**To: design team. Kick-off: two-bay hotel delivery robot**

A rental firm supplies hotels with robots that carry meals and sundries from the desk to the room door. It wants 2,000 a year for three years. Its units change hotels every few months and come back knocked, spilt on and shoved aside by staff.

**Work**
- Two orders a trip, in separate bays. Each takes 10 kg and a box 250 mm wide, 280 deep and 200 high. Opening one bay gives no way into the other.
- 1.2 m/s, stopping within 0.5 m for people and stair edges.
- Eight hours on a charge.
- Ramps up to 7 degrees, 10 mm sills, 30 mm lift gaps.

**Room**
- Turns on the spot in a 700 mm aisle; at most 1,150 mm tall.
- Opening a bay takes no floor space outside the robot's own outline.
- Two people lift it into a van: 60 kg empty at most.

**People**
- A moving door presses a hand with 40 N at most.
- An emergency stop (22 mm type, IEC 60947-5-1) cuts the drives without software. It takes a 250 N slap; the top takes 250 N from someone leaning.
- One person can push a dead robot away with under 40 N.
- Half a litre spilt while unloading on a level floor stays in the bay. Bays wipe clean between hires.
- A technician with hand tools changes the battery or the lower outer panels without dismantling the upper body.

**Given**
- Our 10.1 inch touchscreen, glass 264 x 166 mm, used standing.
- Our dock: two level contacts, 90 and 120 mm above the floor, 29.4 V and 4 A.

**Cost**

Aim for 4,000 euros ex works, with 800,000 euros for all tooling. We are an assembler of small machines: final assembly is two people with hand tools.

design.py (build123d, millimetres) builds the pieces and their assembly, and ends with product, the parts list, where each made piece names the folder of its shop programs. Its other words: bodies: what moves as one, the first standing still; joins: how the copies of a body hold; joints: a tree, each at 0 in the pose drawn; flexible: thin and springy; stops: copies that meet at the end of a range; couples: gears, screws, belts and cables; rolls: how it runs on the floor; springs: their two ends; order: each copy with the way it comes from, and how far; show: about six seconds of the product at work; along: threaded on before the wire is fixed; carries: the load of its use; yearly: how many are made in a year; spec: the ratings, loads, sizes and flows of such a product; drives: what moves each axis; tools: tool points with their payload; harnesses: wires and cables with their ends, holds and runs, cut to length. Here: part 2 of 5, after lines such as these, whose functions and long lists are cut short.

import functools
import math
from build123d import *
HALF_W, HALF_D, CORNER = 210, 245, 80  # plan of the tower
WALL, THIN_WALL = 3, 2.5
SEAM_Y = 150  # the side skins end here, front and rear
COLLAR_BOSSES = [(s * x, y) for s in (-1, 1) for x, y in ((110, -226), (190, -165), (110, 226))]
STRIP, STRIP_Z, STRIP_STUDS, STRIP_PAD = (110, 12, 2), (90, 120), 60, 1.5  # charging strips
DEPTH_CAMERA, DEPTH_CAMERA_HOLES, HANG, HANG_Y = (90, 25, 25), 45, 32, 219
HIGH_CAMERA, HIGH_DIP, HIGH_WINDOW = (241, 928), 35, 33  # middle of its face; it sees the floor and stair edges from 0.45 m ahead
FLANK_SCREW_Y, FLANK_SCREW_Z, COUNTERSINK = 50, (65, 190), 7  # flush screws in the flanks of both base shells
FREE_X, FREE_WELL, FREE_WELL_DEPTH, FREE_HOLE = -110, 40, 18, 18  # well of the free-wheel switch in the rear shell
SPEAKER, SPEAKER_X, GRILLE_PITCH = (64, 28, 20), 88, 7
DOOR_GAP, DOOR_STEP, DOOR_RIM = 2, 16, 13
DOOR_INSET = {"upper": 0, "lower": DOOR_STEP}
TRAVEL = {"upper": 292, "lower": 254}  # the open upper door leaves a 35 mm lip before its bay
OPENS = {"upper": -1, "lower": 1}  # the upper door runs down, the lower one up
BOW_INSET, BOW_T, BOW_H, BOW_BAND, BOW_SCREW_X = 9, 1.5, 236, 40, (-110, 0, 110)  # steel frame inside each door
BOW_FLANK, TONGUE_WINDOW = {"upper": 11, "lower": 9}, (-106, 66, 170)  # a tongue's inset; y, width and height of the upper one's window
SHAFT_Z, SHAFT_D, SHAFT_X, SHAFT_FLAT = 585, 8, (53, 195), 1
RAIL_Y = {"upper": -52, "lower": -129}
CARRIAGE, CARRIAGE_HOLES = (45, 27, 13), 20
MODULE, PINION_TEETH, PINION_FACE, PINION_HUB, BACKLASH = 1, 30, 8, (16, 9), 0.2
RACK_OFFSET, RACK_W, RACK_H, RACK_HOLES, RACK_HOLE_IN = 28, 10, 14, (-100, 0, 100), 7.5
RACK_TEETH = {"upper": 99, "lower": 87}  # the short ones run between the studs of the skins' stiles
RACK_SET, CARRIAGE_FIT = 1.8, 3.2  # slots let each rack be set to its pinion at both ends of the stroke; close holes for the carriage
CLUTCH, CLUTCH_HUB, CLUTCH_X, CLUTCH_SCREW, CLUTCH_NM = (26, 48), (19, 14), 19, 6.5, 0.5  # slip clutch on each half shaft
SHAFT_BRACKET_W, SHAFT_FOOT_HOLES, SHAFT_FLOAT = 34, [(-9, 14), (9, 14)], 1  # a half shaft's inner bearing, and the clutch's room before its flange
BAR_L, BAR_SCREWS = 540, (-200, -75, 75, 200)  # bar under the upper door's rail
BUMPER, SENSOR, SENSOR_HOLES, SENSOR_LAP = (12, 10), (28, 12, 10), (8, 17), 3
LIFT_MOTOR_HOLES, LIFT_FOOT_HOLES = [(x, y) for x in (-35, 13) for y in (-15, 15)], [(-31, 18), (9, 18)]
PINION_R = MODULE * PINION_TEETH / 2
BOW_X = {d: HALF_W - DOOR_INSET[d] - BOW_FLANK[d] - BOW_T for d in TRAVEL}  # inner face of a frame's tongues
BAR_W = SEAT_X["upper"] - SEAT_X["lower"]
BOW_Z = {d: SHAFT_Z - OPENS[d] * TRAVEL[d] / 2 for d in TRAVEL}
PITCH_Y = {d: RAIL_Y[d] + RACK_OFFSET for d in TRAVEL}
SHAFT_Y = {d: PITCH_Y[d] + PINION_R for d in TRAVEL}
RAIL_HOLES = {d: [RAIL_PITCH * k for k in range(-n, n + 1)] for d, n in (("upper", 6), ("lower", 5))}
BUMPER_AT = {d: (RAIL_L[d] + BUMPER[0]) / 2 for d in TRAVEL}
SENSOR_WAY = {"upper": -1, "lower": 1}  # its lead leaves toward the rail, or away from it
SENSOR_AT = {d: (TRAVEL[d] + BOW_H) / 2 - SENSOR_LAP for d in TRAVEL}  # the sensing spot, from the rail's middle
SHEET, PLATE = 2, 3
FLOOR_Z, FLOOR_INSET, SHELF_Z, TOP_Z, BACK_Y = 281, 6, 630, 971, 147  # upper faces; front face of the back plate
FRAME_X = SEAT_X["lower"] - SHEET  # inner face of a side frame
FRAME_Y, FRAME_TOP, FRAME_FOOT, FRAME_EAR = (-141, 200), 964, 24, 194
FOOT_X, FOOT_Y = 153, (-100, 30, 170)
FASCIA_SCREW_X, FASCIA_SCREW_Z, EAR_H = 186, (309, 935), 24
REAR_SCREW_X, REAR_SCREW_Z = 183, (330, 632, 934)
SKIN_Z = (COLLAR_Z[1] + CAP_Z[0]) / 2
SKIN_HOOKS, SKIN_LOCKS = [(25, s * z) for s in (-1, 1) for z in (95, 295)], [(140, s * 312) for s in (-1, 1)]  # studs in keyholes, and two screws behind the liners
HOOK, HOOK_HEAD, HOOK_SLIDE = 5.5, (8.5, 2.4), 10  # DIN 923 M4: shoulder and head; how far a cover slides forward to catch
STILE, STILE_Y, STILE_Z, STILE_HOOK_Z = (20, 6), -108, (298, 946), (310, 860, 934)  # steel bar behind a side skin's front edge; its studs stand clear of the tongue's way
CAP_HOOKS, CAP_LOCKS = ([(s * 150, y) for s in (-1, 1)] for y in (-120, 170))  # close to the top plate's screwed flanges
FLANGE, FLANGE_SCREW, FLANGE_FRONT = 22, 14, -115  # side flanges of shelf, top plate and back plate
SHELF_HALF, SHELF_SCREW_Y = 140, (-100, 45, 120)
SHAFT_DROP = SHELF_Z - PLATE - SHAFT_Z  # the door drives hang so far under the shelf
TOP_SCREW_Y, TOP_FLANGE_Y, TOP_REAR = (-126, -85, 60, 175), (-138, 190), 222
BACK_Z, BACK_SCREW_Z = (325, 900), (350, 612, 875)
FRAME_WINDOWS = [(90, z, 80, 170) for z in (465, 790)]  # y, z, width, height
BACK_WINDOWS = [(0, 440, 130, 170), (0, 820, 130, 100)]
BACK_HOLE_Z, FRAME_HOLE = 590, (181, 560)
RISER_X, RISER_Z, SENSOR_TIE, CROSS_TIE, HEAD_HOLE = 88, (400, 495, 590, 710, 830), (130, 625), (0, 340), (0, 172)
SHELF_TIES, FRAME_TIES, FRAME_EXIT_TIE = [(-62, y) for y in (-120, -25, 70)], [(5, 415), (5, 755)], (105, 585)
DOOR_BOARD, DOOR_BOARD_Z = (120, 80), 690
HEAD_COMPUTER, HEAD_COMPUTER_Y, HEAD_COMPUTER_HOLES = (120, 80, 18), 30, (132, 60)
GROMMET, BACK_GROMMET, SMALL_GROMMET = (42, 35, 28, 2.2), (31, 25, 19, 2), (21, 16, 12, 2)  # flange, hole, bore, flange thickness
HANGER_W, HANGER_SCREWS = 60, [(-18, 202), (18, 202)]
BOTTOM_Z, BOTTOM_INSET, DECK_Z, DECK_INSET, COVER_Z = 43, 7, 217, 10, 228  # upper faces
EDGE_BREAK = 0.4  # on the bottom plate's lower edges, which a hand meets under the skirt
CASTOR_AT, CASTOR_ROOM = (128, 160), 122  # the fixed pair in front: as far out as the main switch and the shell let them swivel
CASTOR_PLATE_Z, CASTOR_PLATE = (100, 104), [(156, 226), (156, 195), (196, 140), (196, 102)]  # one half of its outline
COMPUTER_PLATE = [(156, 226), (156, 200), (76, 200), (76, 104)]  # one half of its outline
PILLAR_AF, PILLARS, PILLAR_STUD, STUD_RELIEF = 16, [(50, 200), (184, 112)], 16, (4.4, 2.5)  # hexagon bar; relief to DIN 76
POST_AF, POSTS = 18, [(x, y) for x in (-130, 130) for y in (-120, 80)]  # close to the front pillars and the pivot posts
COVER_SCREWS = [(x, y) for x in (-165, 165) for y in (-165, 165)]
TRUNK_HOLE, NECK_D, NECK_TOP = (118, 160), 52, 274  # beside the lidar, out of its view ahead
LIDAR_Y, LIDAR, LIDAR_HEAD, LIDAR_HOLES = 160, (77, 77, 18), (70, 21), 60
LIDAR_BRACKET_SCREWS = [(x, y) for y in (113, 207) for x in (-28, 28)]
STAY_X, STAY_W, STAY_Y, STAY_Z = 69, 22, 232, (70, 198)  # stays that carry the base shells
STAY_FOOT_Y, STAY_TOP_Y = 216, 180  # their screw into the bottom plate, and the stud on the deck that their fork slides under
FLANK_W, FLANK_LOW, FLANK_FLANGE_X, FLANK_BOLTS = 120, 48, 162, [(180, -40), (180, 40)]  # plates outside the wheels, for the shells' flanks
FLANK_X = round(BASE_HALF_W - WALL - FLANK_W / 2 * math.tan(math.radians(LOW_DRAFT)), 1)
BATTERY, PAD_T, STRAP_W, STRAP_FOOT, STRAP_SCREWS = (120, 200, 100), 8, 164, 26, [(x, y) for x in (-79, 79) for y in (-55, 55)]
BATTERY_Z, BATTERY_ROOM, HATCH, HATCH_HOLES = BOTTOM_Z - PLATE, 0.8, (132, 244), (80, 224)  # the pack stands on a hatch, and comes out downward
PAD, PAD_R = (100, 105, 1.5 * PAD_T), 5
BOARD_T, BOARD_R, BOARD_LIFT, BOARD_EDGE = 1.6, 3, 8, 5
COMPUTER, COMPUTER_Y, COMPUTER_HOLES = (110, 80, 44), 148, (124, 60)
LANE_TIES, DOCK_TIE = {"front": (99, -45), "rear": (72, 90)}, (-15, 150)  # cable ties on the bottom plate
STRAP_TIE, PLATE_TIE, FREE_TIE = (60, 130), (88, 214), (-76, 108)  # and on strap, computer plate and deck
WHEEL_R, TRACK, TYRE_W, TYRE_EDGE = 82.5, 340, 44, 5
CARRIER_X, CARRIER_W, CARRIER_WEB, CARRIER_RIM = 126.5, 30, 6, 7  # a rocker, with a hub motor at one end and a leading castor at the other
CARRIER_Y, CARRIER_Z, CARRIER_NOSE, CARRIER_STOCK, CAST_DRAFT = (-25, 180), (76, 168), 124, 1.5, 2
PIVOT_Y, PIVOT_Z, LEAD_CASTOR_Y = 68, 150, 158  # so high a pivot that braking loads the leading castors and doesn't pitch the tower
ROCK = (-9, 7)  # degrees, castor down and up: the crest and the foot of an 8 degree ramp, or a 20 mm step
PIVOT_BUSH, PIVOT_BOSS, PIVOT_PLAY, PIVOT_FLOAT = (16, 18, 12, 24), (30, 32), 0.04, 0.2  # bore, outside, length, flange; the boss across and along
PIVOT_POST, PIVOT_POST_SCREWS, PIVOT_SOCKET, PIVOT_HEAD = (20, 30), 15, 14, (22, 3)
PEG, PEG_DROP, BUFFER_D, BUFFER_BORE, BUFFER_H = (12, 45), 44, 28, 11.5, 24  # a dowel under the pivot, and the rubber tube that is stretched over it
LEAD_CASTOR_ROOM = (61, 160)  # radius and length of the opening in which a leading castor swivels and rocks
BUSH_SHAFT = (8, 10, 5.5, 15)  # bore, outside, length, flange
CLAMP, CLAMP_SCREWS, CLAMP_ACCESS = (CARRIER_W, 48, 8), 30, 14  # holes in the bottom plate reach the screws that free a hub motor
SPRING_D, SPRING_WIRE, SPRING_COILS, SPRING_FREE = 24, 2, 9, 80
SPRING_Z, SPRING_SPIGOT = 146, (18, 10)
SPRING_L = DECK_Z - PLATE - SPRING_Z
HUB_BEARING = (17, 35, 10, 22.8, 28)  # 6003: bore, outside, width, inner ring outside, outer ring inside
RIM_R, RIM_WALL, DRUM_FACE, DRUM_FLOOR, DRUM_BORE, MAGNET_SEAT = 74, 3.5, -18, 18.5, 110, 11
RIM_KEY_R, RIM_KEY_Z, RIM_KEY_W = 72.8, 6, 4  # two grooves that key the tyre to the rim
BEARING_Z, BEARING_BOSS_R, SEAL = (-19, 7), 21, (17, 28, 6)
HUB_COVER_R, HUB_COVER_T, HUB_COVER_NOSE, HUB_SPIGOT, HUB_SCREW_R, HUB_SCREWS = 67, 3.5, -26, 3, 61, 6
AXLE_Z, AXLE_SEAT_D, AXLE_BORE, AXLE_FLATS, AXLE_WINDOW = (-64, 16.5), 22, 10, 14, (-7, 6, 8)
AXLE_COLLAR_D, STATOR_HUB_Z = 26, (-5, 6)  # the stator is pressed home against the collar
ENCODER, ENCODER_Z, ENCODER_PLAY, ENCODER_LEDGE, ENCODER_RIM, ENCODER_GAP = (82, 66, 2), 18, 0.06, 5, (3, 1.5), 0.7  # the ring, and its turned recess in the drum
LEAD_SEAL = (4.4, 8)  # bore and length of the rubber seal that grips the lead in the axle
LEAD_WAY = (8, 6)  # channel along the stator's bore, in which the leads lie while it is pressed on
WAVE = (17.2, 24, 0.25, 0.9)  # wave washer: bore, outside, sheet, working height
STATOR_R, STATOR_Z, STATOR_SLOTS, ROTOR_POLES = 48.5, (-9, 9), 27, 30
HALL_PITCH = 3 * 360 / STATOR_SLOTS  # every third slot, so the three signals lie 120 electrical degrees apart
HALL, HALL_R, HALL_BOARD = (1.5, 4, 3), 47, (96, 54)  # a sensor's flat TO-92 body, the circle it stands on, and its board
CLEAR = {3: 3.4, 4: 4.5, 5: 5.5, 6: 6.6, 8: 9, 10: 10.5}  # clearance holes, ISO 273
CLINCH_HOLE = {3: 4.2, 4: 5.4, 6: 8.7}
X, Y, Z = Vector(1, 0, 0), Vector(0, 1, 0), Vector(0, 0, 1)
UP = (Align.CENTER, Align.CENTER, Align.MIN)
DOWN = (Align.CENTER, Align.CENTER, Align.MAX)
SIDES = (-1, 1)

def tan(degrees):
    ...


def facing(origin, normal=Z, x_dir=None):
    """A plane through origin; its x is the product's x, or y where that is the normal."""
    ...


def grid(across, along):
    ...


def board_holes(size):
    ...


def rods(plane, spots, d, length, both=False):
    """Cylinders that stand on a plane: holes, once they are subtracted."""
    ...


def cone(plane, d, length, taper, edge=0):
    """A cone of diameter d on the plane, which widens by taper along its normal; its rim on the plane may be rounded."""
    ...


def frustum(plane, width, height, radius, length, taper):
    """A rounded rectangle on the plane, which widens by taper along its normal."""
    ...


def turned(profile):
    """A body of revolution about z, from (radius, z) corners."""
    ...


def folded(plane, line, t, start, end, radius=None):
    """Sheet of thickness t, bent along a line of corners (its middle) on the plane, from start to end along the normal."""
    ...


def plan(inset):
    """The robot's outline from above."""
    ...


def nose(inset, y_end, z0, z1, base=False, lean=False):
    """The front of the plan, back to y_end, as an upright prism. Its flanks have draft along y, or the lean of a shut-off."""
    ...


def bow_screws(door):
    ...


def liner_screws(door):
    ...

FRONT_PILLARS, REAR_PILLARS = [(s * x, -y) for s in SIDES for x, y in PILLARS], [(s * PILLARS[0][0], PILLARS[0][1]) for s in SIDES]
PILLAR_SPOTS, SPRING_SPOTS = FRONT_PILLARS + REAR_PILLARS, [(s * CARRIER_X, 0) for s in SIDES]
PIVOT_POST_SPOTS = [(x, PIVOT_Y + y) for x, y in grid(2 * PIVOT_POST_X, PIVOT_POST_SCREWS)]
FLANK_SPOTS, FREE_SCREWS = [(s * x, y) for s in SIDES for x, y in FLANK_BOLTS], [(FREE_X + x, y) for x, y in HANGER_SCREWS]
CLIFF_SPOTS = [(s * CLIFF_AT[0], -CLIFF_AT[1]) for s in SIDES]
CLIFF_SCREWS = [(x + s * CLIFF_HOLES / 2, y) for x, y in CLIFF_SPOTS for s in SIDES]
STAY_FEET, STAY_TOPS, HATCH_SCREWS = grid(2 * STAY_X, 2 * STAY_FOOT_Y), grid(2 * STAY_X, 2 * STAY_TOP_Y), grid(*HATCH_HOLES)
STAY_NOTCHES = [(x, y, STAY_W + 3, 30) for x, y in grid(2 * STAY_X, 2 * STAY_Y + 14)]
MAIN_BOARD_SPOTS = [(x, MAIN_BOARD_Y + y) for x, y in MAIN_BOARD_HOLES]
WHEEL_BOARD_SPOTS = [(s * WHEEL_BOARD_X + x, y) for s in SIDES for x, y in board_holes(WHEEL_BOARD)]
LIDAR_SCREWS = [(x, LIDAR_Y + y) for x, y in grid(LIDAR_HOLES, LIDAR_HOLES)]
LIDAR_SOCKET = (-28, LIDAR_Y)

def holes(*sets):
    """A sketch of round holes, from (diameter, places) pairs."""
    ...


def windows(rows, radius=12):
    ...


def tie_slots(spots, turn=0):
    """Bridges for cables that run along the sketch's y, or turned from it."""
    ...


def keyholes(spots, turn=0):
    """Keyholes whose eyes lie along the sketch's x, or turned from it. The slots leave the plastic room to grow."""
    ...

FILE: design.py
def bottom_blank():
    (x, y), (room, length) = CASTOR_AT, LEAD_CASTOR_ROOM
    corners = [((TRACK - TYRE_W) / 2 - 4, -WHEEL_R - 3.5), (STAY_X + STAY_W / 2, LEAD_CASTOR_Y)]
    with BuildPart() as plate:
        with BuildSketch() as outline:
            add(plan(BOTTOM_INSET))
            for s in SIDES:  # the corners are open for the castors, and the sides for the wheels
                SlotCenterPoint((s * (x + CORNER), -y - CORNER), (s * x, -y), CASTOR_ROOM, mode=Mode.SUBTRACT)
            fillet([v for k in (0, -1) for v in outline.vertices().group_by(Axis.X)[k] if v.Y < 0] + outline.vertices().group_by(Axis.Y)[0], 3)
            add(windows([(s * (CARRIER_X - room + HALF_W), LEAD_CASTOR_Y, 2 * HALF_W, length) for s in SIDES], room), mode=Mode.SUBTRACT)
            add(windows([(s * (u + HALF_W), v + HALF_D, 2 * HALF_W, 2 * HALF_D) for s in SIDES for u, v in corners], 8), mode=Mode.SUBTRACT)
            fillet([v for v in outline.vertices() if v.Y > 0 and any(abs(abs(v.X) - u) < 0.01 for u, _ in corners)], 3)
            add(windows([(0, 0, BATTERY[0] + 2 * BATTERY_ROOM, BATTERY[1] + 2 * BATTERY_ROOM)], 4), mode=Mode.SUBTRACT)
            add(windows(STAY_NOTCHES, 2), mode=Mode.SUBTRACT)
            add(holes((CLAMP_ACCESS, grid(2 * CARRIER_X, CLAMP_SCREWS)), (CLEAR[6], PILLAR_SPOTS + PIVOT_POST_SPOTS)), mode=Mode.SUBTRACT)
            add(tie_slots([(s * u, v) for s in SIDES for u, v in LANE_TIES.values()] + [DOCK_TIE]), mode=Mode.SUBTRACT)
            add(holes((CLINCH_HOLE[4], STAY_FEET + HATCH_SCREWS)), mode=Mode.SUBTRACT)
            add(holes((3, STRAP_SCREWS)), mode=Mode.SUBTRACT)  # tapped
        extrude(amount=PLATE)
    return plate.part


def bare_rims(plate):
    """The contours of a plate's underside that no screw or nut covers: outline, windows, slots and access holes."""
    return [w for w in plate.faces().sort_by(Axis.Z)[0].wires() if len(w.edges()) > 1 or w.edges()[0].radius > CLEAR[8] / 2]


def make_bottom_plate():
    with BuildPart() as plate:
        add(bottom_blank())
        chamfer([edge for rim in bare_rims(plate.part) for edge in rim.edges()], EDGE_BREAK)
    return plate.part


def make_battery_hatch():
    with BuildPart() as hatch:
        with BuildSketch():
            RectangleRounded(*HATCH, 12)
            add(holes((CLEAR[4], HATCH_SCREWS)), mode=Mode.SUBTRACT)
        extrude(amount=PLATE)
    return hatch.part


def make_castor_plate():
    """It carries the fixed pair of castors, their drop sensors and the main board."""
    with BuildPart() as plate:
        with BuildSketch() as outline:
            Polygon(*[(x, -y) for x, y in CASTOR_PLATE], *[(-x, -y) for x, y in CASTOR_PLATE[::-1]], align=None)
            fillet(outline.vertices(), 8)
            add(holes((CLEAR[10], [(s * CASTOR_AT[0], -CASTOR_AT[1]) for s in SIDES]), (CLEAR[6], FRONT_PILLARS)), mode=Mode.SUBTRACT)
            add(holes((CLINCH_HOLE[3], MAIN_BOARD_SPOTS), (12, CLIFF_SPOTS)), mode=Mode.SUBTRACT)
            add(tie_slots([(s * PLATE_TIE[0], -PLATE_TIE[1]) for s in SIDES], 90), mode=Mode.SUBTRACT)
            add(holes((3, CLIFF_SCREWS)), mode=Mode.SUBTRACT)  # tapped
        extrude(amount=CASTOR_PLATE_Z[1] - CASTOR_PLATE_Z[0])
    return plate.part


def make_computer_plate():
    """It lies between the wheel carriers, and its arms hold the leading drop sensors. Built facing -y, and turned round in the assembly."""
    with BuildPart() as plate:
        with BuildSketch() as outline:
            Polygon(*[(x, -y) for x, y in COMPUTER_PLATE], *[(-x, -y) for x, y in COMPUTER_PLATE[::-1]], align=None)
            fillet(outline.vertices(), 8)
            add(holes((CLEAR[6], [(x, -y) for x, y in REAR_PILLARS]), (12, CLIFF_SPOTS)), mode=Mode.SUBTRACT)
            add(tie_slots([(s * PLATE_TIE[0], -PLATE_TIE[1]) for s in SIDES], 90), mode=Mode.SUBTRACT)
            add(holes((3, CLIFF_SCREWS), (4, [(x, y - COMPUTER_Y) for x, y in grid(*COMPUTER_HOLES)])), mode=Mode.SUBTRACT)  # tapped
        extrude(amount=CASTOR_PLATE_Z[1] - CASTOR_PLATE_Z[0])
    return plate.part


def make_deck():
    with BuildPart() as plate:
        with BuildSketch():
            add(plan(DECK_INSET))
            add(windows([(0, -HALF_D, 64, 76)], 8), mode=Mode.SUBTRACT)  # room behind the buttons
            add(windows([(0, -8, 150, 186)], 20), mode=Mode.SUBTRACT)  # room for the wheel drivers' leads
            add(windows([(0, LIDAR_Y, LIDAR[0] + 2, LIDAR[1] + 2)], 13), mode=Mode.SUBTRACT)
            add(windows(STAY_NOTCHES, 2), mode=Mode.SUBTRACT)
            add(holes((CLEAR[6], PILLAR_SPOTS + PIVOT_POST_SPOTS + FLANK_SPOTS), (CLEAR[5], SPRING_SPOTS), (CLEAR[8], POSTS)), mode=Mode.SUBTRACT)
            add(holes((GROMMET[1], [TRUNK_HOLE]), (CLINCH_HOLE[4], LIDAR_BRACKET_SCREWS + FREE_SCREWS)), mode=Mode.SUBTRACT)
            add(tie_slots([FREE_TIE]), mode=Mode.SUBTRACT)
            add(holes((3, COVER_SCREWS), (4, STAY_TOPS)), mode=Mode.SUBTRACT)  # tapped
        extrude(amount=PLATE)
    return plate.part


def thread_depth(thread):
    return 2.5 * thread


PILLAR_L, POST_L = DECK_Z - PLATE - CASTOR_PLATE_Z[1], FLOOR_Z - PLATE - DECK_Z
SPACER_L, PIVOT_POST_L = CASTOR_PLATE_Z[0] - BOTTOM_Z, DECK_Z - PLATE - BOTTOM_Z


def end_threads(length, thread):
    return [rods(end, [(0, 0)], thread, thread_depth(thread)) for end in (Plane.XY, facing((0, 0, length), -Z))]


def post(across, length, thread):
    """Hexagon bar, tapped at both ends."""
    with BuildPart() as part:
        add(hexagon(across, 0, length))
        add(end_threads(length, thread), mode=Mode.SUBTRACT)
    return part.part


def make_pillar():
    return post(PILLAR_AF, PILLAR_L, 6)


def make_slit_post():
    return post(POST_AF, POST_L, 8)


def tube(outside, bore, length, edge=0):
    with BuildPart() as part:
        Cylinder(outside / 2, length, align=UP)
        if edge:
            chamfer(part.edges().filter_by(GeomType.CIRCLE), edge)
        Cylinder(bore / 2, length, align=UP, mode=Mode.SUBTRACT)
    return part.part


def make_pillar_spacer():
    """Screwed to the bottom plate first; its stud then locates the castor plate and takes the pillar."""
    neck, start, tip = STUD_RELIEF[0] / 2, SPACER_L + STUD_RELIEF[1], SPACER_L + PILLAR_STUD
    with BuildPart() as spacer:
        add(hexagon(PILLAR_AF, 0, SPACER_L))
        add(turned([(0, SPACER_L), (neck, SPACER_L), (neck, start), (3, start), (3, tip - 0.8), (2.2, tip), (0, tip)]))
        add(rods(Plane.XY, [(0, 0)], 6, thread_depth(6)), mode=Mode.SUBTRACT)
    return spacer.part


def make_shell_stay():
    """Its fork slides under a stud on the deck as the shell goes on. A hex key reaches the screw of its foot under the skirt while the robot stands."""
    web, foot, top, past = PLATE / 2 - STAY_Y, BOTTOM_Z - 1.5 * PLATE, DECK_Z + PLATE / 2, 7
    tip, slot = HOOK_SLIDE - STAY_TOP_Y, HOOK + 0.5
    with BuildPart() as stay:
        add(folded(Plane.YZ, [(tip, top), (web, top), (web, foot), (past - STAY_FOOT_Y, foot)], PLATE, -STAY_W / 2, STAY_W / 2))
        add(rods(Plane.XZ.offset(STAY_Y), [(0, z) for z in STAY_Z], 3.9, -PLATE), mode=Mode.SUBTRACT)
        add(rods(Plane.XY.offset(foot), [(0, -STAY_FOOT_Y)], CLEAR[4], PLATE, both=True), mode=Mode.SUBTRACT)
        with BuildSketch(Plane.XY.offset(top)):
            SlotCenterPoint((0, tip), (0, -STAY_TOP_Y), slot)
            with Locations((0, tip)):
                RegularPolygon(slot + 1, 4)  # lead-in
        extrude(amount=PLATE / 2, both=True, mode=Mode.SUBTRACT)
    return stay.part


def make_flank_plate():
    """It hangs from the deck outside a wheel, backs the seam of the base shells, and takes two screws of each."""
    web, top = FLANK_X - PLATE / 2, DECK_Z - 1.5 * PLATE
    with BuildPart() as plate:
        add(folded(Plane.XZ, [(FLANK_FLANGE_X, top), (web, top), (web, FLANK_LOW)], PLATE, -FLANK_W / 2, FLANK_W / 2))
        add(rods(Plane.XY.offset(top), FLANK_BOLTS, CLINCH_HOLE[6], PLATE, both=True), mode=Mode.SUBTRACT)
        add(rods(Plane.YZ.offset(web), [(s * FLANK_SCREW_Y, z) for s in SIDES for z in FLANK_SCREW_Z], 3, PLATE, both=True), mode=Mode.SUBTRACT)  # tapped
    return plate.part


STRAP_TOP = BATTERY_Z + BATTERY[2] + PAD_T + SHEET


def make_battery_strap():
    x, top, foot = BATTERY[0] / 2 + BATTERY_ROOM + SHEET / 2, STRAP_TOP - SHEET / 2, BOTTOM_Z + SHEET / 2
    with BuildPart() as strap:
        add(folded(Plane.XZ, [(-x - STRAP_FOOT, foot), (-x, foot), (-x, top), (x, top), (x, foot), (x + STRAP_FOOT, foot)], SHEET, -STRAP_W / 2, STRAP_W / 2))
        add(rods(Plane.XY.offset(foot), STRAP_SCREWS, CLEAR[3], SHEET, both=True), mode=Mode.SUBTRACT)
        add(rods(Plane.XY.offset(top), WHEEL_BOARD_SPOTS, CLINCH_HOLE[3], SHEET, both=True), mode=Mode.SUBTRACT)
        with BuildSketch(Plane.YZ):
            add(tie_slots([STRAP_TIE]))
            add(windows([(-10, BOTTOM_Z + BATTERY[2] / 2, 90, 60)]))  # lets the pack's heat out
        extrude(amount=BATTERY[0], both=True, mode=Mode.SUBTRACT)
    return strap.part


def make_battery_pad():
    """Foam under the strap, drawn free; the strap squeezes it by a third."""
    with BuildPart() as pad:
        with BuildSketch():
            RectangleRounded(*PAD[:2], PAD_R)
        extrude(amount=PAD[2])
    return pad.part


def make_hanger():
    """Carries the speaker under the top plate, or the free-wheel switch under the deck; the plate's underside is z = 0."""
    with BuildPart() as hanger:
        add(folded(Plane.YZ, [(HANGER_SCREWS[0][1] - 8, -SHEET / 2), (HANG_Y - SHEET / 2, -SHEET / 2), (HANG_Y - SHEET / 2, -HANG - 13)], SHEET, -HANGER_W / 2, HANGER_W / 2))
        add(rods(Plane.XY, HANGER_SCREWS, CLEAR[4], -SHEET), mode=Mode.SUBTRACT)
        add(rods(Plane.XZ.offset(-HANG_Y), [(s * DEPTH_CAMERA_HOLES / 2, -HANG) for s in SIDES], CLEAR[3], SHEET), mode=Mode.SUBTRACT)
        add(rods(Plane.XZ.offset(-HANG_Y), [(0, -HANG)], BUTTON_BARREL + 0.2, SHEET), mode=Mode.SUBTRACT)
    return hanger.part


HUNG_HOLES = [(s * DEPTH_CAMERA_HOLES / 2, 0) for s in SIDES]
LOW_SEAT, SPEAKER_SEAT = facing((0, HANG_Y, DECK_Z - PLATE - HANG), Y), facing((SPEAKER_X, HANG_Y, TOP_Z - PLATE - HANG), Y)
FREE_SEAT = facing((FREE_X, HANG_Y, DECK_Z - PLATE - HANG), Y)
HIGH_SEAT = facing((0, *HIGH_CAMERA), Y.rotate(Axis.X, -HIGH_DIP)).offset(-DEPTH_CAMERA[2])


def make_camera_hanger():
    """Holds the high depth camera under the top plate, looking down at the way ahead."""
    top, middle = TOP_Z - PLATE - SHEET / 2, HIGH_SEAT.offset(-SHEET / 2)
    tip, knee = middle.from_local_coords((0, 10)), middle.origin.Y + (top - middle.origin.Z) * tan(HIGH_DIP)
    with BuildPart() as hanger:
        add(folded(Plane.YZ, [(HANGER_SCREWS[0][1] - 6, top), (knee, top), (tip.Y, tip.Z)], SHEET, -HANGER_W / 2, HANGER_W / 2))
        add(rods(Plane.XY.offset(top), HANGER_SCREWS, CLEAR[4], SHEET, both=True), mode=Mode.SUBTRACT)
        add(rods(middle, HUNG_HOLES, CLEAR[3], SHEET, both=True), mode=Mode.SUBTRACT)
    return hanger.part


def make_lidar_bracket():
    """Holds the lidar up through the deck, and the low depth camera. Both come out downward once the rear shell is off."""
    top, web = DECK_Z - PLATE - SHEET / 2, HANG_Y - SHEET / 2
    with BuildPart() as bracket:
        add(folded(Plane.YZ, [(LIDAR_BRACKET_SCREWS[0][1] - 8, top), (web, top), (web, LOW_SEAT.origin.Z - 10)], SHEET, -LIDAR[0] / 2, LIDAR[0] / 2))
        with BuildSketch(Plane.XY.offset(top)):
            add(holes((CLEAR[4], LIDAR_BRACKET_SCREWS), (CLEAR[3], LIDAR_SCREWS), (12, [LIDAR_SOCKET])))
        extrude(amount=SHEET, both=True, mode=Mode.SUBTRACT)
        add(rods(LOW_SEAT, HUNG_HOLES, CLEAR[3], -SHEET), mode=Mode.SUBTRACT)
    return bracket.part


def make_charging_strip():
    with BuildPart() as strip:
        with BuildSketch():
            SlotOverall(*STRIP[:2])
            add(holes((4, [(s * STRIP_STUDS / 2, 0) for s in SIDES])), mode=Mode.SUBTRACT)  # for M4 clinch studs
        extrude(amount=STRIP[2])
    return strip.part


# ================================================================ suspension
NOTCH_W, NOTCH_TOP = HUB_BEARING[0] + 0.2, WHEEL_R + AXLE_FLATS / 2
PIVOT_D, PIVOT_L = PIVOT_BUSH[0] - PIVOT_PLAY, PIVOT_SOCKET + PIVOT_BOSS[1] + 2 + PIVOT_FLOAT


def carrier_casting():
    """A web with a rim, parted in its middle plane, with stock under both seats and on the boss. The flanks of its arch meet the bump stop."""
    (y0, y1), (low, top), seat, rim, half = CARRIER_Y, CARRIER_Z, CASTOR_H, CARRIER_RIM, CARRIER_W / 2
    arch = [Vector(PIVOT_Y, PIVOT_Z) + Vector(s * BUFFER_D / 2, -drop).rotate(Axis.Z, -angle)
            for s, angle in zip((1, -1), ROCK) for drop in (2 * PEG_DROP, PEG_DROP - BUFFER_D / 2 - 2)[::s]]
    with BuildPart() as casting:
        with BuildSketch(Plane.YZ) as outline:
            Polygon((y0, low - CARRIER_STOCK), (PIVOT_Y, low - CARRIER_STOCK), (PIVOT_Y, seat - CARRIER_STOCK), (y1, seat - CARRIER_STOCK), (y1, CARRIER_NOSE),
                    (PIVOT_Y + 10, top), (PIVOT_Y - 10, top), (PIVOT_Y - 32, SPRING_Z), (y0, SPRING_Z), align=None)
            Polygon(*arch, align=None, mode=Mode.SUBTRACT)
            fillet([v for v in outline.vertices() if v.Y > seat], 10)
            fillet([v for v in outline.vertices() if v.Y < seat], 3)
        extrude(amount=half, taper=CAST_DRAFT)
        with BuildSketch(Plane.YZ.offset(half)) as pockets:
            for a, b, za, zb in ((y0 + rim, PIVOT_Y - 30, SPRING_Z - rim, SPRING_Z - rim), (PIVOT_Y + 30, LEAD_CASTOR_Y - 16, PIVOT_Z, CARRIER_NOSE + 8)):
                floor = seat + (rim if a > PIVOT_Y else 0)
                Polygon((a, floor), (b, floor), (b, zb), (a, za), align=None)
            fillet(pockets.vertices(), 7)
        extrude(amount=CARRIER_WEB / 2 - half, taper=CAST_DRAFT + 1, mode=Mode.SUBTRACT)
        fillet(casting.edges().filter_by_position(Axis.X, CARRIER_WEB / 2 - 0.1, CARRIER_WEB / 2 + 0.1), 3)
        add(cone(facing((half, PIVOT_Y, PIVOT_Z), X), PIVOT_BOSS[0], PIVOT_BOSS[1] / 2 + CARRIER_STOCK - half, -10))
        fillet(casting.edges(Select.LAST).filter_by(GeomType.CIRCLE).sort_by(Axis.X)[0], 1.5)
        mirror(about=Plane.YZ)
        add(cone(facing((0, 0, SPRING_Z - 1)), SPRING_SPIGOT[0], SPRING_SPIGOT[1], -8))
    return casting.part


def make_wheel_carrier():
    """A rocker: it shares its side's load between tyre and leading castor, so grip grows with the payload, and the whole weight holds the robot upright."""
    low, ends = CARRIER_Z[0], [facing((s * PIVOT_BOSS[1] / 2, PIVOT_Y, PIVOT_Z), X * s) for s in SIDES]
    with BuildPart() as carrier:
        add(carrier_casting())
        for z, side in ((low, Align.MAX), (CASTOR_H, Align.MIN)):  # both seats are milled
            with Locations((0, PIVOT_Y, z)):
                Box(2 * CARRIER_W, HALF_D, 2 * CARRIER_STOCK, align=(Align.CENTER, side, Align.MAX), mode=Mode.SUBTRACT)
        add([rods(end, [(0, 0)], PIVOT_BOSS[0], CARRIER_STOCK) for end in ends], mode=Mode.SUBTRACT)
        with Locations(*ends):
            CounterSinkHole(PIVOT_BUSH[1] / 2, PIVOT_BUSH[1] / 2 + 0.5, PIVOT_BOSS[1] / 2, 90)
        with Locations((0, 0, NOTCH_TOP)):  # seat of the axle's flats
            Box(CARRIER_W, NOTCH_W, AXLE_FLATS, align=DOWN, mode=Mode.SUBTRACT)
        add(rods(Plane.XY.offset(low), [(0, s * CLAMP_SCREWS / 2) for s in SIDES], 6, thread_depth(6)), mode=Mode.SUBTRACT)
        add(rods(Plane.XY.offset(CASTOR_H), [(0, LEAD_CASTOR_Y)], CASTOR_STEM, CASTOR_STEML + 3), mode=Mode.SUBTRACT)
    return carrier.part


def make_pivot_post():
    """It stands between bottom plate and deck; the pivot pin's socket faces +x."""
    with BuildPart() as upright:
        with Locations((0, 0, BOTTOM_Z)):
            Box(*PIVOT_POST, PIVOT_POST_L, align=UP)
        for z, d, depth in ((PIVOT_Z, PIVOT_BUSH[0], PIVOT_SOCKET), (PIVOT_Z - PEG_DROP, PEG[0], PIVOT_POST[0])):
            with Locations(facing((PIVOT_POST[0] / 2, 0, z), X)):
                CounterSinkHole(d / 2, d / 2 + 0.5, depth, 90)
        add(rods(Plane.YZ, [(0, PIVOT_Z)], CLEAR[8], -PIVOT_POST[0]), mode=Mode.SUBTRACT)
        for end in (facing((0, 0, BOTTOM_Z)), facing((0, 0, DECK_Z - PLATE), -Z)):
            add(rods(end, [(0, s * PIVOT_POST_SCREWS / 2) for s in SIDES], 6, thread_depth(6)), mode=Mode.SUBTRACT)
    return upright.part


def make_pivot_pin():
    """A screw draws it on to the floor of its socket, which leaves the carrier its end float."""
    with BuildPart() as pin:
        add(turned([(0, 0), (PIVOT_D / 2 - 1, 0), (PIVOT_D / 2, 1), (PIVOT_D / 2, PIVOT_L), (0, PIVOT_L)]))
        add(hexagon(PIVOT_HEAD[0], PIVOT_L, PIVOT_L + PIVOT_HEAD[1]))
        add(rods(Plane.XY, [(0, 0)], 8, thread_depth(8)), mode=Mode.SUBTRACT)
    return pin.part


def make_axle_clamp():
    """It stays 0.5 off the carrier, so that both screws, at 4 N m, bear on the axle's flat."""
    with BuildPart() as clamp:
        with BuildSketch():
            Rectangle(*CLAMP[:2])
            add(holes((CLEAR[6], [(0, s * CLAMP_SCREWS / 2) for s in SIDES])), mode=Mode.SUBTRACT)
        extrude(amount=CLAMP[2])
    return clamp.part


def make_spring_spigot():
    return tube(SPRING_SPIGOT[0], 5, SPRING_SPIGOT[1], 1)  # tapped


def make_bump_stop():
    return tube(BUFFER_D, BUFFER_BORE, BUFFER_H)


def make_suspension_spring():
    return tube(SPRING_D, SPRING_D - 2 * SPRING_WIRE, SPRING_L)


def make_flanged_bush(bore, outside, length, flange):
    """The flange lies on z = 0, the sleeve below."""
    return turned([(bore / 2, 1), (bore / 2, 1 - length), (outside / 2 - 0.3, 1 - length), (outside / 2, 1.8 - length), (outside / 2, 0), (flange / 2, 0), (flange / 2, 1)])


# ================================================================ hub motor (z points outboard)
HUB_SCREW_SPOTS = [tuple(p.position)[:2] for p in PolarLocations(HUB_SCREW_R, HUB_SCREWS)]
RIM_TOP_R = RIM_R - 0.7  # the rim keeps its draft under the tyre
STATOR_SEAT_D, SPIGOT_D = AXLE_SEAT_D + 0.04, DRUM_BORE - 0.04
JOURNAL_D, BEARING_SEAT_D = HUB_BEARING[0] - 0.01, HUB_BEARING[1] - 0.02  # g6 and N7 for a 6003 whose outer ring turns: the inner rings slide on
RIM_KEYS = [(RIM_KEY_R, s * RIM_KEY_Z) for s in SIDES]


def make_hub_drum():
    half, seat, shoulder = TYRE_W / 2, BEARING_SEAT_D / 2, BEARING_Z[1] + HUB_BEARING[2]
    bore, recess, lip = DRUM_BORE / 2, (ENCODER[0] + ENCODER_PLAY) / 2, ENCODER_Z - ENCODER_RIM[1]
    with BuildPart() as boss:
        add(frustum(facing((HUB_SCREW_R - 6, 0, DRUM_FACE)), 20, 8, 3.9, DRUM_FLOOR - DRUM_FACE + 1, 1.5))
        Cylinder(bore + 2, TYRE_W, mode=Mode.SUBTRACT)
    with BuildPart() as drum:
        with BuildSketch(Plane.XZ) as section:
            Polygon((0, DRUM_FLOOR), (seat - 2.6, DRUM_FLOOR), (seat - 2.5, shoulder), (seat, shoulder), (seat, BEARING_Z[1] + 0.5), (seat + 0.5, BEARING_Z[1]),
                    (BEARING_BOSS_R, BEARING_Z[1]), (BEARING_BOSS_R + 0.6, DRUM_FLOOR), (bore - 1.9, DRUM_FLOOR), (bore - 1.5, MAGNET_SEAT), (bore, MAGNET_SEAT),
                    (bore, DRUM_FACE + 0.5), (bore + 0.5, DRUM_FACE), (bore + 3.2, DRUM_FACE), (bore + 4.3, DRUM_FLOOR), (RIM_TOP_R - RIM_WALL, DRUM_FLOOR),
                    (RIM_R - 3, -half), (RIM_R, -half), (RIM_TOP_R, half), (0, half), align=None)
            fillet([v for v in section.vertices() if v.Y >= DRUM_FLOOR and v.X > seat], 1.5)
            with Locations(*RIM_KEYS):
                Rectangle(RIM_WALL, RIM_KEY_W, align=(Align.MIN, Align.CENTER), mode=Mode.SUBTRACT)
        revolve(axis=Axis.Z)
        add(turned([(recess - ENCODER_LEDGE - 0.5, DRUM_FLOOR), (recess - ENCODER_LEDGE, ENCODER_Z), (recess, ENCODER_Z), (recess, lip + 0.3), (recess + 0.3, lip),
                    (recess + ENCODER_RIM[0] - 1, lip), (recess + ENCODER_RIM[0], DRUM_FLOOR)]))  # centres the encoder's ring and sets its height
        fillet(drum.edges(Select.LAST).filter_by(GeomType.CIRCLE).sort_by(SortBy.RADIUS)[-1], 1)
        with PolarLocations(0, HUB_SCREWS):
            add(boss.part)
        add([cone(facing((*spot, 4)), 5.4, TYRE_W, 1.8) for spot in HUB_SCREW_SPOTS], mode=Mode.SUBTRACT)  # cored from outside
        add(rods(Plane.XY.offset(DRUM_FACE), HUB_SCREW_SPOTS, 4, thread_depth(4)), mode=Mode.SUBTRACT)
        with Locations(*[(*spot, DRUM_FACE + thread_depth(4)) for spot in HUB_SCREW_SPOTS]):
            add(turned([(0, 0), (1.65, 0), (1.65, 2.5), (0, 3.5)]), mode=Mode.SUBTRACT)  # room for the tap's lead
    return drum.part


def make_hub_cover():
    seat, back, boss, spigot = BEARING_SEAT_D / 2, DRUM_FACE - HUB_COVER_T, BEARING_Z[0] + HUB_BEARING[2], SPIGOT_D / 2
    lip = DRUM_FACE + HUB_SPIGOT
    with BuildPart() as cover:
        with BuildSketch(Plane.XZ) as section:
            Polygon((SEAL[1] / 2, HUB_COVER_NOSE), (BEARING_BOSS_R - 0.3, HUB_COVER_NOSE), (BEARING_BOSS_R, back), (HUB_COVER_R - 0.2, back), (HUB_COVER_R, DRUM_FACE),
                    (spigot, DRUM_FACE), (spigot, lip - 0.5), (spigot - 0.5, lip), (spigot - 3.3, lip), (spigot - 3.6, DRUM_FACE), (BEARING_BOSS_R + 0.5, DRUM_FACE),
                    (BEARING_BOSS_R, boss), (seat + 0.5, boss), (seat, boss - 0.5), (seat, BEARING_Z[0]), (SEAL[1] / 2, BEARING_Z[0]), align=None)
            fillet([v for v in section.vertices() if BEARING_BOSS_R <= v.X < spigot - 1 and v.Y <= DRUM_FACE], 1)
        revolve(axis=Axis.Z)
        add(rods(Plane.XY.offset(back), HUB_SCREW_SPOTS, CLEAR[4], HUB_COVER_T), mode=Mode.SUBTRACT)
    return cover.part


AXLE_SHOULDERS = (BEARING_Z[0] + HUB_BEARING[2] + WAVE[3], BEARING_Z[1])
FLATS_Z, FLATS_L = CARRIER_X - TRACK / 2, CARRIER_W + 0.4

def make_hub_axle():
    """Hollow for the motor's leads, which enter by a window under the stator. Two flats take the torque."""
    z0, z1, width = AXLE_WINDOW
    with BuildPart() as axle:
        add(rods(Plane.XY.offset(AXLE_Z[0]), [(0, 0)], JOURNAL_D, AXLE_Z[1] - AXLE_Z[0]))
        add(rods(Plane.XY.offset(AXLE_SHOULDERS[0]), [(0, 0)], STATOR_SEAT_D, AXLE_SHOULDERS[1] - AXLE_SHOULDERS[0]))
        rims = axle.edges().filter_by(GeomType.CIRCLE)
        chamfer(rims.group_by(SortBy.RADIUS)[-1].group_by(Axis.Z)[-1] + rims.group_by(Axis.Z)[0] + rims.group_by(Axis.Z)[-1], 0.5)
        add(rods(Plane.XY.offset(AXLE_SHOULDERS[0]), [(0, 0)], AXLE_COLLAR_D, STATOR_HUB_Z[0] - AXLE_SHOULDERS[0]))
        add(turned([(0, AXLE_Z[0]), (AXLE_BORE / 2, AXLE_Z[0]), (AXLE_BORE / 2, z1), (0, z1 + AXLE_BORE / 2 * tan(20))]), mode=Mode.SUBTRACT)
        with BuildSketch(Plane.XZ):
            with Locations((0, (z0 + z1) / 2)):
                SlotOverall(z1 - z0, width, rotation=90)
        extrude(amount=-AXLE_SEAT_D, mode=Mode.SUBTRACT)
        with Locations(*[(0, s * (AXLE_FLATS + 4) / 2, FLATS_Z) for s in SIDES]):
            Box(AXLE_SEAT_D, 4, FLATS_L, mode=Mode.SUBTRACT)
    return axle.part


def make_tyre():
    """Vulcanised on to the drum, into its grooves."""
    half = TYRE_W / 2
    with BuildPart() as tyre:
        with BuildSketch(Plane.XZ) as section:
            Polygon((RIM_R, -half), (WHEEL_R, -half), (WHEEL_R, half), (RIM_TOP_R, half), align=None)
            fillet(section.vertices().group_by(Axis.X)[-1], TYRE_EDGE)
            with Locations(*RIM_KEYS):
                Rectangle(RIM_WALL, RIM_KEY_W, align=(Align.MIN, Align.CENTER))
        revolve(axis=Axis.Z)
    return tyre.part


@functools.cache
def make_stator():
    """The laminated stack on its carrier."""
    with BuildPart() as stator:
        with BuildSketch(Plane.XY.offset(STATOR_Z[0])):
            Circle(32)
            with PolarLocations(39, STATOR_SLOTS):
                Rectangle(16, 4)
            with PolarLocations(STATOR_R - 1, STATOR_SLOTS):
                Rectangle(3, 9)
            Circle(STATOR_R, mode=Mode.INTERSECT)
            Circle(25, mode=Mode.SUBTRACT)
        extrude(amount=STATOR_Z[1] - STATOR_Z[0])
        with Locations((0, 0, STATOR_HUB_Z[0])):
            add(tube(52, AXLE_SEAT_D, STATOR_HUB_Z[1] - STATOR_HUB_Z[0]))
        Box(LEAD_WAY[0], AXLE_SEAT_D / 2 + LEAD_WAY[1], TYRE_W, align=(Align.CENTER, Align.MIN, Align.CENTER), mode=Mode.SUBTRACT)
    return stator.part


def make_winding():
    with BuildPart() as winding:
        with PolarLocations(39.5, STATOR_SLOTS):
            Box(12, 7.4, STATOR_Z[1] - STATOR_Z[0] + 6)
        with Locations((0, 0, STATOR_Z[0] - 4)):
            add(tube(76, 70, 2))  # the links between the coils
        add(make_stator(), mode=Mode.SUBTRACT)
    return winding.part


def make_hall_board():
    """On the stator: the encoder's reader, and Hall sensors at the slots' mouths, which face the magnets where these overhang the stack."""
    with BuildPart() as board:
        with Locations((0, 0, STATOR_Z[1] + 3)):
            add(tube(*HALL_BOARD, BOARD_T))
            with PolarLocations(HALL_R, 3, 180 - HALL_PITCH, 3 * HALL_PITCH):
                Box(*HALL, align=DOWN)
        with Locations((sum(ENCODER[:2]) / 4, 0, ENCODER_Z - ENCODER[2] - ENCODER_GAP)):
            Box(6, 6, 2, align=DOWN)
    return board.part


def make_magnet_ring():
    with BuildPart() as ring:
        with BuildSketch(Plane.XY.offset(-MAGNET_SEAT)):
            Circle(DRUM_BORE / 2 - 0.04)
            Circle(STATOR_R + 3, mode=Mode.SUBTRACT)
            with PolarLocations(STATOR_R + 2.1, ROTOR_POLES):
                Rectangle(3, 9)
        extrude(amount=2 * MAGNET_SEAT)
    return ring.part


def make_encoder_ring():
    return tube(*ENCODER)


def make_bearing_inner():
    return tube(HUB_BEARING[3], HUB_BEARING[0], HUB_BEARING[2])


def make_bearing_outer():
    return tube(HUB_BEARING[1], HUB_BEARING[3] + 0.2, HUB_BEARING[2], 0.4)


def make_wave_washer():
    """Three waves, at their working height: it preloads the bearings with 30 N and takes up their end play."""
    bore, outside, t, height = WAVE
    turns = [math.radians(10 * k) for k in range(36)]
    rims = [Edge.make_spline([(d / 2 * math.cos(a), d / 2 * math.sin(a), (height - t) * (1 + math.cos(3 * a)) / 2) for a in turns], periodic=True) for d in (bore, outside)]
    with BuildPart() as washer:
        extrude(Face.make_surface_from_curves(*rims), amount=t, dir=Z)
    return washer.part


def make_lead_seal():
    """Drawn free; the axle's bore squeezes its wall by 15%."""
    return tube(AXLE_BORE + 1, *LEAD_SEAL)


def make_lip_seal():
    bore, outside, width = SEAL[0] / 2, SEAL[1] / 2, SEAL[2]
    return turned([(bore + 1, 0), (outside, 0), (outside, width), (outside - 1.5, width), (outside - 1.5, 1.5), (bore + 2.2, 1.5), (bore + 1.5, width - 1), (bore, width - 2)])


# ================================================================ tower frame
FOOT_SCREWS = [(s * FOOT_X, y) for s in SIDES for y in FOOT_Y]
HEAD_HANGERS = [(x + u, y) for x in (0, SPEAKER_X) for u, y in HANGER_SCREWS]
HEAD_COMPUTER_SCREWS = [(x, HEAD_COMPUTER_Y + y) for x, y in grid(*HEAD_COMPUTER_HOLES)]
DOOR_BOARD_SPOTS = [(x, DOOR_BOARD_Z + z) for x, z in board_holes(DOOR_BOARD)]
SHELF_SCREWS = [(y, SHELF_Z - FLANGE_SCREW) for y in SHELF_SCREW_Y]
TOP_SCREWS = [(y, TOP_Z - FLANGE_SCREW) for y in TOP_SCREW_Y]
BACK_SCREWS = [(BACK_Y + FLANGE_SCREW, z) for z in BACK_SCREW_Z]
SKIN_STUDS, SKIN_SCREWS = ([(y, SKIN_Z + z) for y, z in spots] for spots in (SKIN_HOOKS, SKIN_LOCKS))
STILE_STUDS = [(STILE_Y, z) for z in STILE_HOOK_Z]


def lift_plane(door):
    """The mounting face of a door's gear motor: the two motors lie back to back."""
    return facing((OPENS[door] * WORM_BOX_H / 2, SHAFT_Y[door], SHAFT_Z), X * OPENS[door], Y * OPENS[door])


def lift_feet():
    return [tuple(lift_plane(door).from_local_coords((u, 0, w)))[:2] for door in TRAVEL for u, w in LIFT_FOOT_HOLES]


def bearing_plane(door, side):
    """The inner face of a shaft bracket, behind its bush's flange."""
    return facing((side * (CLUTCH_X + CLUTCH[1] + SHAFT_FLOAT + 1), SHAFT_Y[door], SHAFT_Z), X * side, Y * side)


def bearing_feet(door, side):
    return [tuple(bearing_plane(door, side).from_local_coords((u, 0, w)))[:2] for u, w in SHAFT_FOOT_HOLES]


def rail_taps(door, sensors):
    """Heights, from the rail's middle, of the M3 holes for a rail, its bumpers and its end sensors."""
    ends = [BUMPER_AT[door], *([SENSOR_AT[door] + SENSOR_WAY[door] * u for u in SENSOR_HOLES] if sensors else [])]
    return RAIL_HOLES[door][::2] + [s * z for z in ends for s in SIDES]


def make_tower_floor():
    with BuildPart() as plate:
        with BuildSketch():
            add(plan(FLOOR_INSET))
            add(holes((CLEAR[8], POSTS), (CLEAR[3], COLLAR_BOSSES), (GROMMET[1], [TRUNK_HOLE])), mode=Mode.SUBTRACT)
            add(holes((CLINCH_HOLE[6], FOOT_SCREWS)), mode=Mode.SUBTRACT)
        extrude(amount=PLATE)
    return plate.part


def side_frame(side):
    """A wall of the tower, with a foot, two ears for the fascia and a flange for the rear skin. The right one carries the sensors."""
    x, ear, relief = side * (FRAME_X + SHEET / 2), side * FRAME_EAR, 3 * SHEET
    front, rear, foot = WALL + SHEET / 2 - SEAM_Y, FRAME_Y[1] - SHEET / 2, FLOOR_Z + SHEET / 2
    with BuildPart() as frame:
        with BuildSketch(Plane.YZ.offset(x)):
            with Locations((FRAME_Y[0], FLOOR_Z + relief)):
                Rectangle(FRAME_Y[1] - relief - FRAME_Y[0], FRAME_TOP - FLOOR_Z - relief, align=Align.MIN)
        extrude(amount=SHEET / 2, both=True)
        add(folded(Plane.XZ, [(x, foot + 10), (x, foot), (side * (FRAME_X - FRAME_FOOT), foot)], SHEET, -FOOT_Y[-1] - 15, -FOOT_Y[0] + 15))
        add(folded(Plane.XY, [(x, rear - 10), (x, rear), (ear, rear)], SHEET, REAR_SCREW_Z[0] - 20, REAR_SCREW_Z[-1] + 20))
        for z in FASCIA_SCREW_Z:
            add(folded(Plane.XY, [(x, front + 10), (x, front), (ear, front)], SHEET, z - EAR_H / 2, z + EAR_H / 2))
        with BuildSketch(Plane.YZ.offset(x)):
            add([windows(FRAME_WINDOWS), keyholes(SKIN_STUDS + STILE_STUDS)])
            add(holes((CLEAR[4], SHELF_SCREWS + TOP_SCREWS + BACK_SCREWS + SKIN_SCREWS + [(RAIL_Y["upper"], SHAFT_Z + z) for z in BAR_SCREWS])))
            add(holes((BUSH_SHAFT[1], [(y, SHAFT_Z) for y in SHAFT_Y.values()])))
            add(holes((CLINCH_HOLE[3], [(RAIL_Y["lower"], SHAFT_Z + z) for z in rail_taps("lower", side > 0)])))
            if side > 0:
                add([holes((SMALL_GROMMET[1], [FRAME_HOLE])), tie_slots(FRAME_TIES), tie_slots([FRAME_EXIT_TIE], 90)])
        extrude(amount=SHEET, both=True, mode=Mode.SUBTRACT)
        add(rods(Plane.XY.offset(FLOOR_Z), [(side * FOOT_X, y) for y in FOOT_Y], CLEAR[6], SHEET), mode=Mode.SUBTRACT)
        add(rods(Plane.XZ.offset(-front), [(side * FASCIA_SCREW_X, z) for z in FASCIA_SCREW_Z], CLINCH_HOLE[4], SHEET, both=True), mode=Mode.SUBTRACT)
        add(rods(Plane.XZ.offset(-rear), [(side * REAR_SCREW_X, z) for z in REAR_SCREW_Z], CLINCH_HOLE[4], SHEET, both=True), mode=Mode.SUBTRACT)
    return frame.part


def make_right_frame():
    return side_frame(1)


def make_left_frame():
    return side_frame(-1)


def tray(top, t, y0, y1, screws):
    """A level sheet between the side frames, with both flanges turned down and holes for M4 clinch nuts."""
    x, z = FRAME_X - t / 2, top - t / 2
    with BuildPart() as part:
        add(folded(Plane.XZ, [(-x, top - FLANGE), (-x, z), (x, z), (x, top - FLANGE)], t, -y1, -y0))
        add(rods(Plane.YZ, screws, CLINCH_HOLE[4], HALF_W, both=True), mode=Mode.SUBTRACT)
    return part.part


def make_shelf():
    """It carries the upper bay's load, and keeps the door drives under it in line with the bushes in the side frames."""
    feet = lift_feet() + [spot for door in TRAVEL for side in SIDES for spot in bearing_feet(door, side)]
    with BuildPart() as shelf:
        add(tray(SHELF_Z, PLATE, FLANGE_FRONT, SHELF_HALF, SHELF_SCREWS))
        with Locations((0, 0, SHELF_Z)):
            Box(2 * (FRAME_X - 3 * PLATE), 2 * SHELF_HALF, PLATE, align=DOWN)
        with BuildSketch(Plane.XY.offset(SHELF_Z)):
            add([holes((CLEAR[4], feet)), tie_slots(SHELF_TIES)])
        extrude(amount=-PLATE, mode=Mode.SUBTRACT)
    return shelf.part


def make_top_plate():
    with BuildPart() as plate:
        add(tray(TOP_Z, PLATE, *TOP_FLANGE_Y, TOP_SCREWS))
        add(nose(DOOR_STEP, -SEAM_Y - DOOR_GAP, TOP_Z - PLATE, TOP_Z))
        with BuildSketch(Plane.XY.offset(TOP_Z)):
            add(windows([(0, 20, 2 * (FRAME_X - 3 * PLATE), 2 * (TOP_REAR - 20))]))
        extrude(amount=-PLATE)
        with BuildSketch(Plane.XY.offset(TOP_Z)):
            add(holes((CLEAR[4], CAP_LOCKS), (CLINCH_HOLE[4], HEAD_HANGERS + HEAD_COMPUTER_SCREWS), (GROMMET[1], [HEAD_HOLE])))
            add(keyholes(CAP_HOOKS, 90))
        extrude(amount=-PLATE, mode=Mode.SUBTRACT)
    return plate.part


def make_back_plate():
    x, y = FRAME_X - SHEET / 2, BACK_Y + SHEET / 2
    with BuildPart() as plate:
        add(folded(Plane.XY, [(-x, BACK_Y + FLANGE), (-x, y), (x, y), (x, BACK_Y + FLANGE)], SHEET, *BACK_Z))
        add(rods(Plane.YZ, BACK_SCREWS, CLINCH_HOLE[4], HALF_W, both=True), mode=Mode.SUBTRACT)
        with BuildSketch(Plane.XZ.offset(-y)):
            add(windows(BACK_WINDOWS))
            add([tie_slots([(s * RISER_X, z) for s in SIDES for z in RISER_Z] + [SENSOR_TIE]), tie_slots([CROSS_TIE], 90)])
            add(holes((3.9, liner_screws("upper") + liner_screws("lower")), (CLINCH_HOLE[3], DOOR_BOARD_SPOTS), (BACK_GROMMET[1], [(0, BACK_HOLE_Z)])))
        extrude(amount=SHEET, both=True, mode=Mode.SUBTRACT)
    return plate.part


# ================================================================ door drives
def carriage_screws(door):
    return [(RAIL_Y[door] + y, BOW_Z[door] + z) for y, z in grid(CARRIAGE_HOLES, CARRIAGE_HOLES)]


def rack_screws(door):
    return [(PITCH_Y[door] - RACK_HOLE_IN, BOW_Z[door] + z) for z in RACK_HOLES]


def door_frame(door):
    """Two bows behind the leaf, whose ends join in the tongues that pass the slots and carry carriages and racks."""
    inset = DOOR_INSET[door] + BOW_INSET
    x, front, end, z = BOW_X[door] + BOW_T / 2, inset + BOW_T / 2 - HALF_D, PITCH_Y[door] - 2 * MODULE, BOW_Z[door]
    with BuildPart() as frame:
        add(folded(Plane.XY, [(-x, end), (-x, front), (x, front), (x, end)], BOW_T, z - BOW_H / 2, z + BOW_H / 2, CORNER - inset - BOW_T))
        with BuildSketch(Plane.YZ):
            add(windows([(-HALF_D, z, 2 * (CORNER + 10), BOW_H - 2 * BOW_BAND)], 6))
            if door == "upper":
                add(windows([(TONGUE_WINDOW[0], z, *TONGUE_WINDOW[1:])]))
            add(holes((CARRIAGE_FIT, carriage_screws(door))))
            with Locations(*rack_screws(door)):
                SlotCenterToCenter(2 * RACK_SET, CLEAR[3])
        extrude(amount=HALF_W, both=True, mode=Mode.SUBTRACT)
        with Locations((0, front, z)):
            Box(BOW_BAND, BOW_T, BOW_H)  # web between the bows
        add(rods(Plane.XZ.offset(-front), bow_screws(door), CLEAR[3], BOW_T, both=True), mode=Mode.SUBTRACT)
    return frame.part


def make_upper_door_frame():
    return door_frame("upper")


def make_lower_door_frame():
    return door_frame("lower")


TOOTH_PITCH = math.pi * MODULE
RACK_L = {d: round(RACK_TEETH[d] * TOOTH_PITCH) for d in TRAVEL}
RACKS = {"upper": "Rack", "lower": "Short rack"}


def door_rack(door):
    """Along z, teeth toward +y, pitch line on y = 0."""
    root, tip = (TOOTH_PITCH / 4 + h * tan(20) for h in (-1.25 * MODULE, 2 * MODULE))
    with BuildPart() as rack:
        with BuildSketch(Plane.YZ):
            with Locations((MODULE - RACK_H / 2, 0)):
                Rectangle(RACK_H, RACK_L[door])
            with GridLocations(0, TOOTH_PITCH, 1, RACK_TEETH[door] + 1):
                Polygon((-1.25 * MODULE, -root), (2 * MODULE, -tip), (2 * MODULE, tip), (-1.25 * MODULE, root), align=None, mode=Mode.SUBTRACT)
            add(holes((3, [(-RACK_HOLE_IN, z) for z in RACK_HOLES])), mode=Mode.SUBTRACT)  # tapped
        extrude(amount=RACK_W / 2, both=True)
    return rack.part


def make_rack():
    return door_rack("upper")


def make_short_rack():
    return door_rack("lower")


PINION_SCREW_Z = PINION_FACE + PINION_HUB[1] / 2


def make_pinion():
    base, root, tip = PINION_R * math.cos(math.radians(20)), PINION_R - 1.25 * MODULE, PINION_R + MODULE

    def flank(r, side):
        involute = lambda radius: math.tan(a := math.acos(min(base / radius, 1))) - a
        angle = (TOOTH_PITCH / 2 - BACKLASH) / (2 * PINION_R) + involute(PINION_R) - involute(r)
        return r * math.cos(angle), side * r * math.sin(angle)

    with BuildSketch() as tooth:
        with BuildLine():
            for side in SIDES:
                Line(flank(root - 0.5, side), flank(base, side))
                ThreePointArc(*[flank(r, side) for r in (base, PINION_R, tip)])
            for r in (root - 0.5, tip):
                Line(flank(r, -1), flank(r, 1))
        make_face()
    with BuildPart() as pinion:
        with BuildSketch():
            Circle(root)
            with PolarLocations(0, PINION_TEETH):
                add(tooth.sketch)
        extrude(amount=PINION_FACE)
        Cylinder(PINION_HUB[0] / 2, PINION_FACE + PINION_HUB[1], align=UP)
        chamfer(pinion.edges().sort_by(Axis.Z)[-1], 0.5)
        Cylinder(SHAFT_D / 2, PINION_FACE + PINION_HUB[1], align=UP, mode=Mode.SUBTRACT)
        add(rods(Plane.XZ, [(0, PINION_SCREW_Z)], 4, PINION_HUB[0]), mode=Mode.SUBTRACT)
    return pinion.part


SHAFT_L, SHAFT_FLAT_L, SHAFT_PLAY = SHAFT_X[1] - SHAFT_X[0], 15, 0.04
CLUTCH_SCREWS = (CLUTCH_SCREW, CLUTCH[1] - CLUTCH_SCREW)


def make_door_shaft():
    """One flat takes the pinion's set screw, and the other the slip clutch's."""
    with BuildPart() as shaft:
        Cylinder((SHAFT_D - SHAFT_PLAY) / 2, SHAFT_L, align=UP)
        chamfer(shaft.edges().filter_by(GeomType.CIRCLE), 0.5)
        with Locations(*[(0, -SHAFT_D / 2, z) for z in (0, SHAFT_L)]):
            Box(SHAFT_D, 2 * SHAFT_FLAT, 2 * SHAFT_FLAT_L, mode=Mode.SUBTRACT)
    return shaft.part


def make_slip_clutch():
    """The motor's side, with the sprung friction plates. Two of them hold a door wherever it stops, and slip at the gearbox's rating.

    So a door can be pushed off a hand by its edge, either way and without power; a shut one offers no edge.
    """
    with BuildPart() as clutch:
        add(tube(CLUTCH_HUB[0], SHAFT_D, CLUTCH_HUB[1], 0.5))
        with Locations((0, 0, CLUTCH_HUB[1] - 1)):
            add(tube(CLUTCH[0], SHAFT_D, CLUTCH[1] - 2 * CLUTCH_HUB[1] + 1, 1))
        add(rods(Plane.XZ, [(0, CLUTCH_SCREWS[0])], 4, CLUTCH[0]), mode=Mode.SUBTRACT)
    return clutch.part


def make_slip_clutch_hub():
    """The door's side, on an Oldham disc, so that the gearbox needn't be in line."""
    with BuildPart() as hub:
        with Locations((0, 0, CLUTCH[1] - CLUTCH_HUB[1])):
            add(tube(CLUTCH_HUB[0], SHAFT_D, CLUTCH_HUB[1], 0.5))
        add(rods(Plane.XZ, [(0, CLUTCH_SCREWS[1])], 4, CLUTCH[0]), mode=Mode.SUBTRACT)
    return hub.part


def make_motor_bracket():
    """In the gear motor's frame: its face is z = 0, and y is up."""
    foot = SHAFT_DROP - SHEET / 2
    with BuildPart() as bracket:
        add(folded(Plane.YZ, [(-WORM_BOX_W / 2 - 2, SHEET / 2), (foot, SHEET / 2), (foot, 27)], SHEET, LIFT_MOTOR_HOLES[0][0] - 7, LIFT_MOTOR_HOLES[-1][0] + 7))
        with BuildSketch():
            add(holes((CLEAR[4], LIFT_MOTOR_HOLES), (WORM_BOSS + 1, [(0, 0)])))
        extrude(amount=SHEET, mode=Mode.SUBTRACT)
        add(rods(Plane.XZ.offset(-foot), LIFT_FOOT_HOLES, CLINCH_HOLE[4], SHEET, both=True), mode=Mode.SUBTRACT)
    return bracket.part


def make_shaft_bracket():
    """Holds a half shaft's inner bush, whose flange keeps the clutch's hub in its Oldham disc. The shaft lies along z, and y is up."""
    foot = SHAFT_DROP - SHEET / 2
    with BuildPart() as bracket:
        add(folded(Plane.YZ, [(-BUSH_SHAFT[3], SHEET / 2), (foot, SHEET / 2), (foot, FLANGE)], SHEET, -SHAFT_BRACKET_W / 2, SHAFT_BRACKET_W / 2))
        add(rods(Plane.XY, [(0, 0)], BUSH_SHAFT[1], SHEET), mode=Mode.SUBTRACT)
        add(rods(Plane.XZ.offset(-foot), SHAFT_FOOT_HOLES, CLINCH_HOLE[4], SHEET, both=True), mode=Mode.SUBTRACT)
    return bracket.part


def make_rail_bar():
    """Lifts the upper door's rail by the step between the doors' tongues. Along x; the rail's seat is on top."""
    with BuildPart() as bar:
        with BuildSketch():
            Rectangle(BAR_L, BAR_W)
            add(holes((3, [(u, 0) for u in rail_taps("upper", True)]), (4, [(u, 0) for u in BAR_SCREWS])), mode=Mode.SUBTRACT)  # tapped
        extrude(amount=BAR_W)
    return bar.part
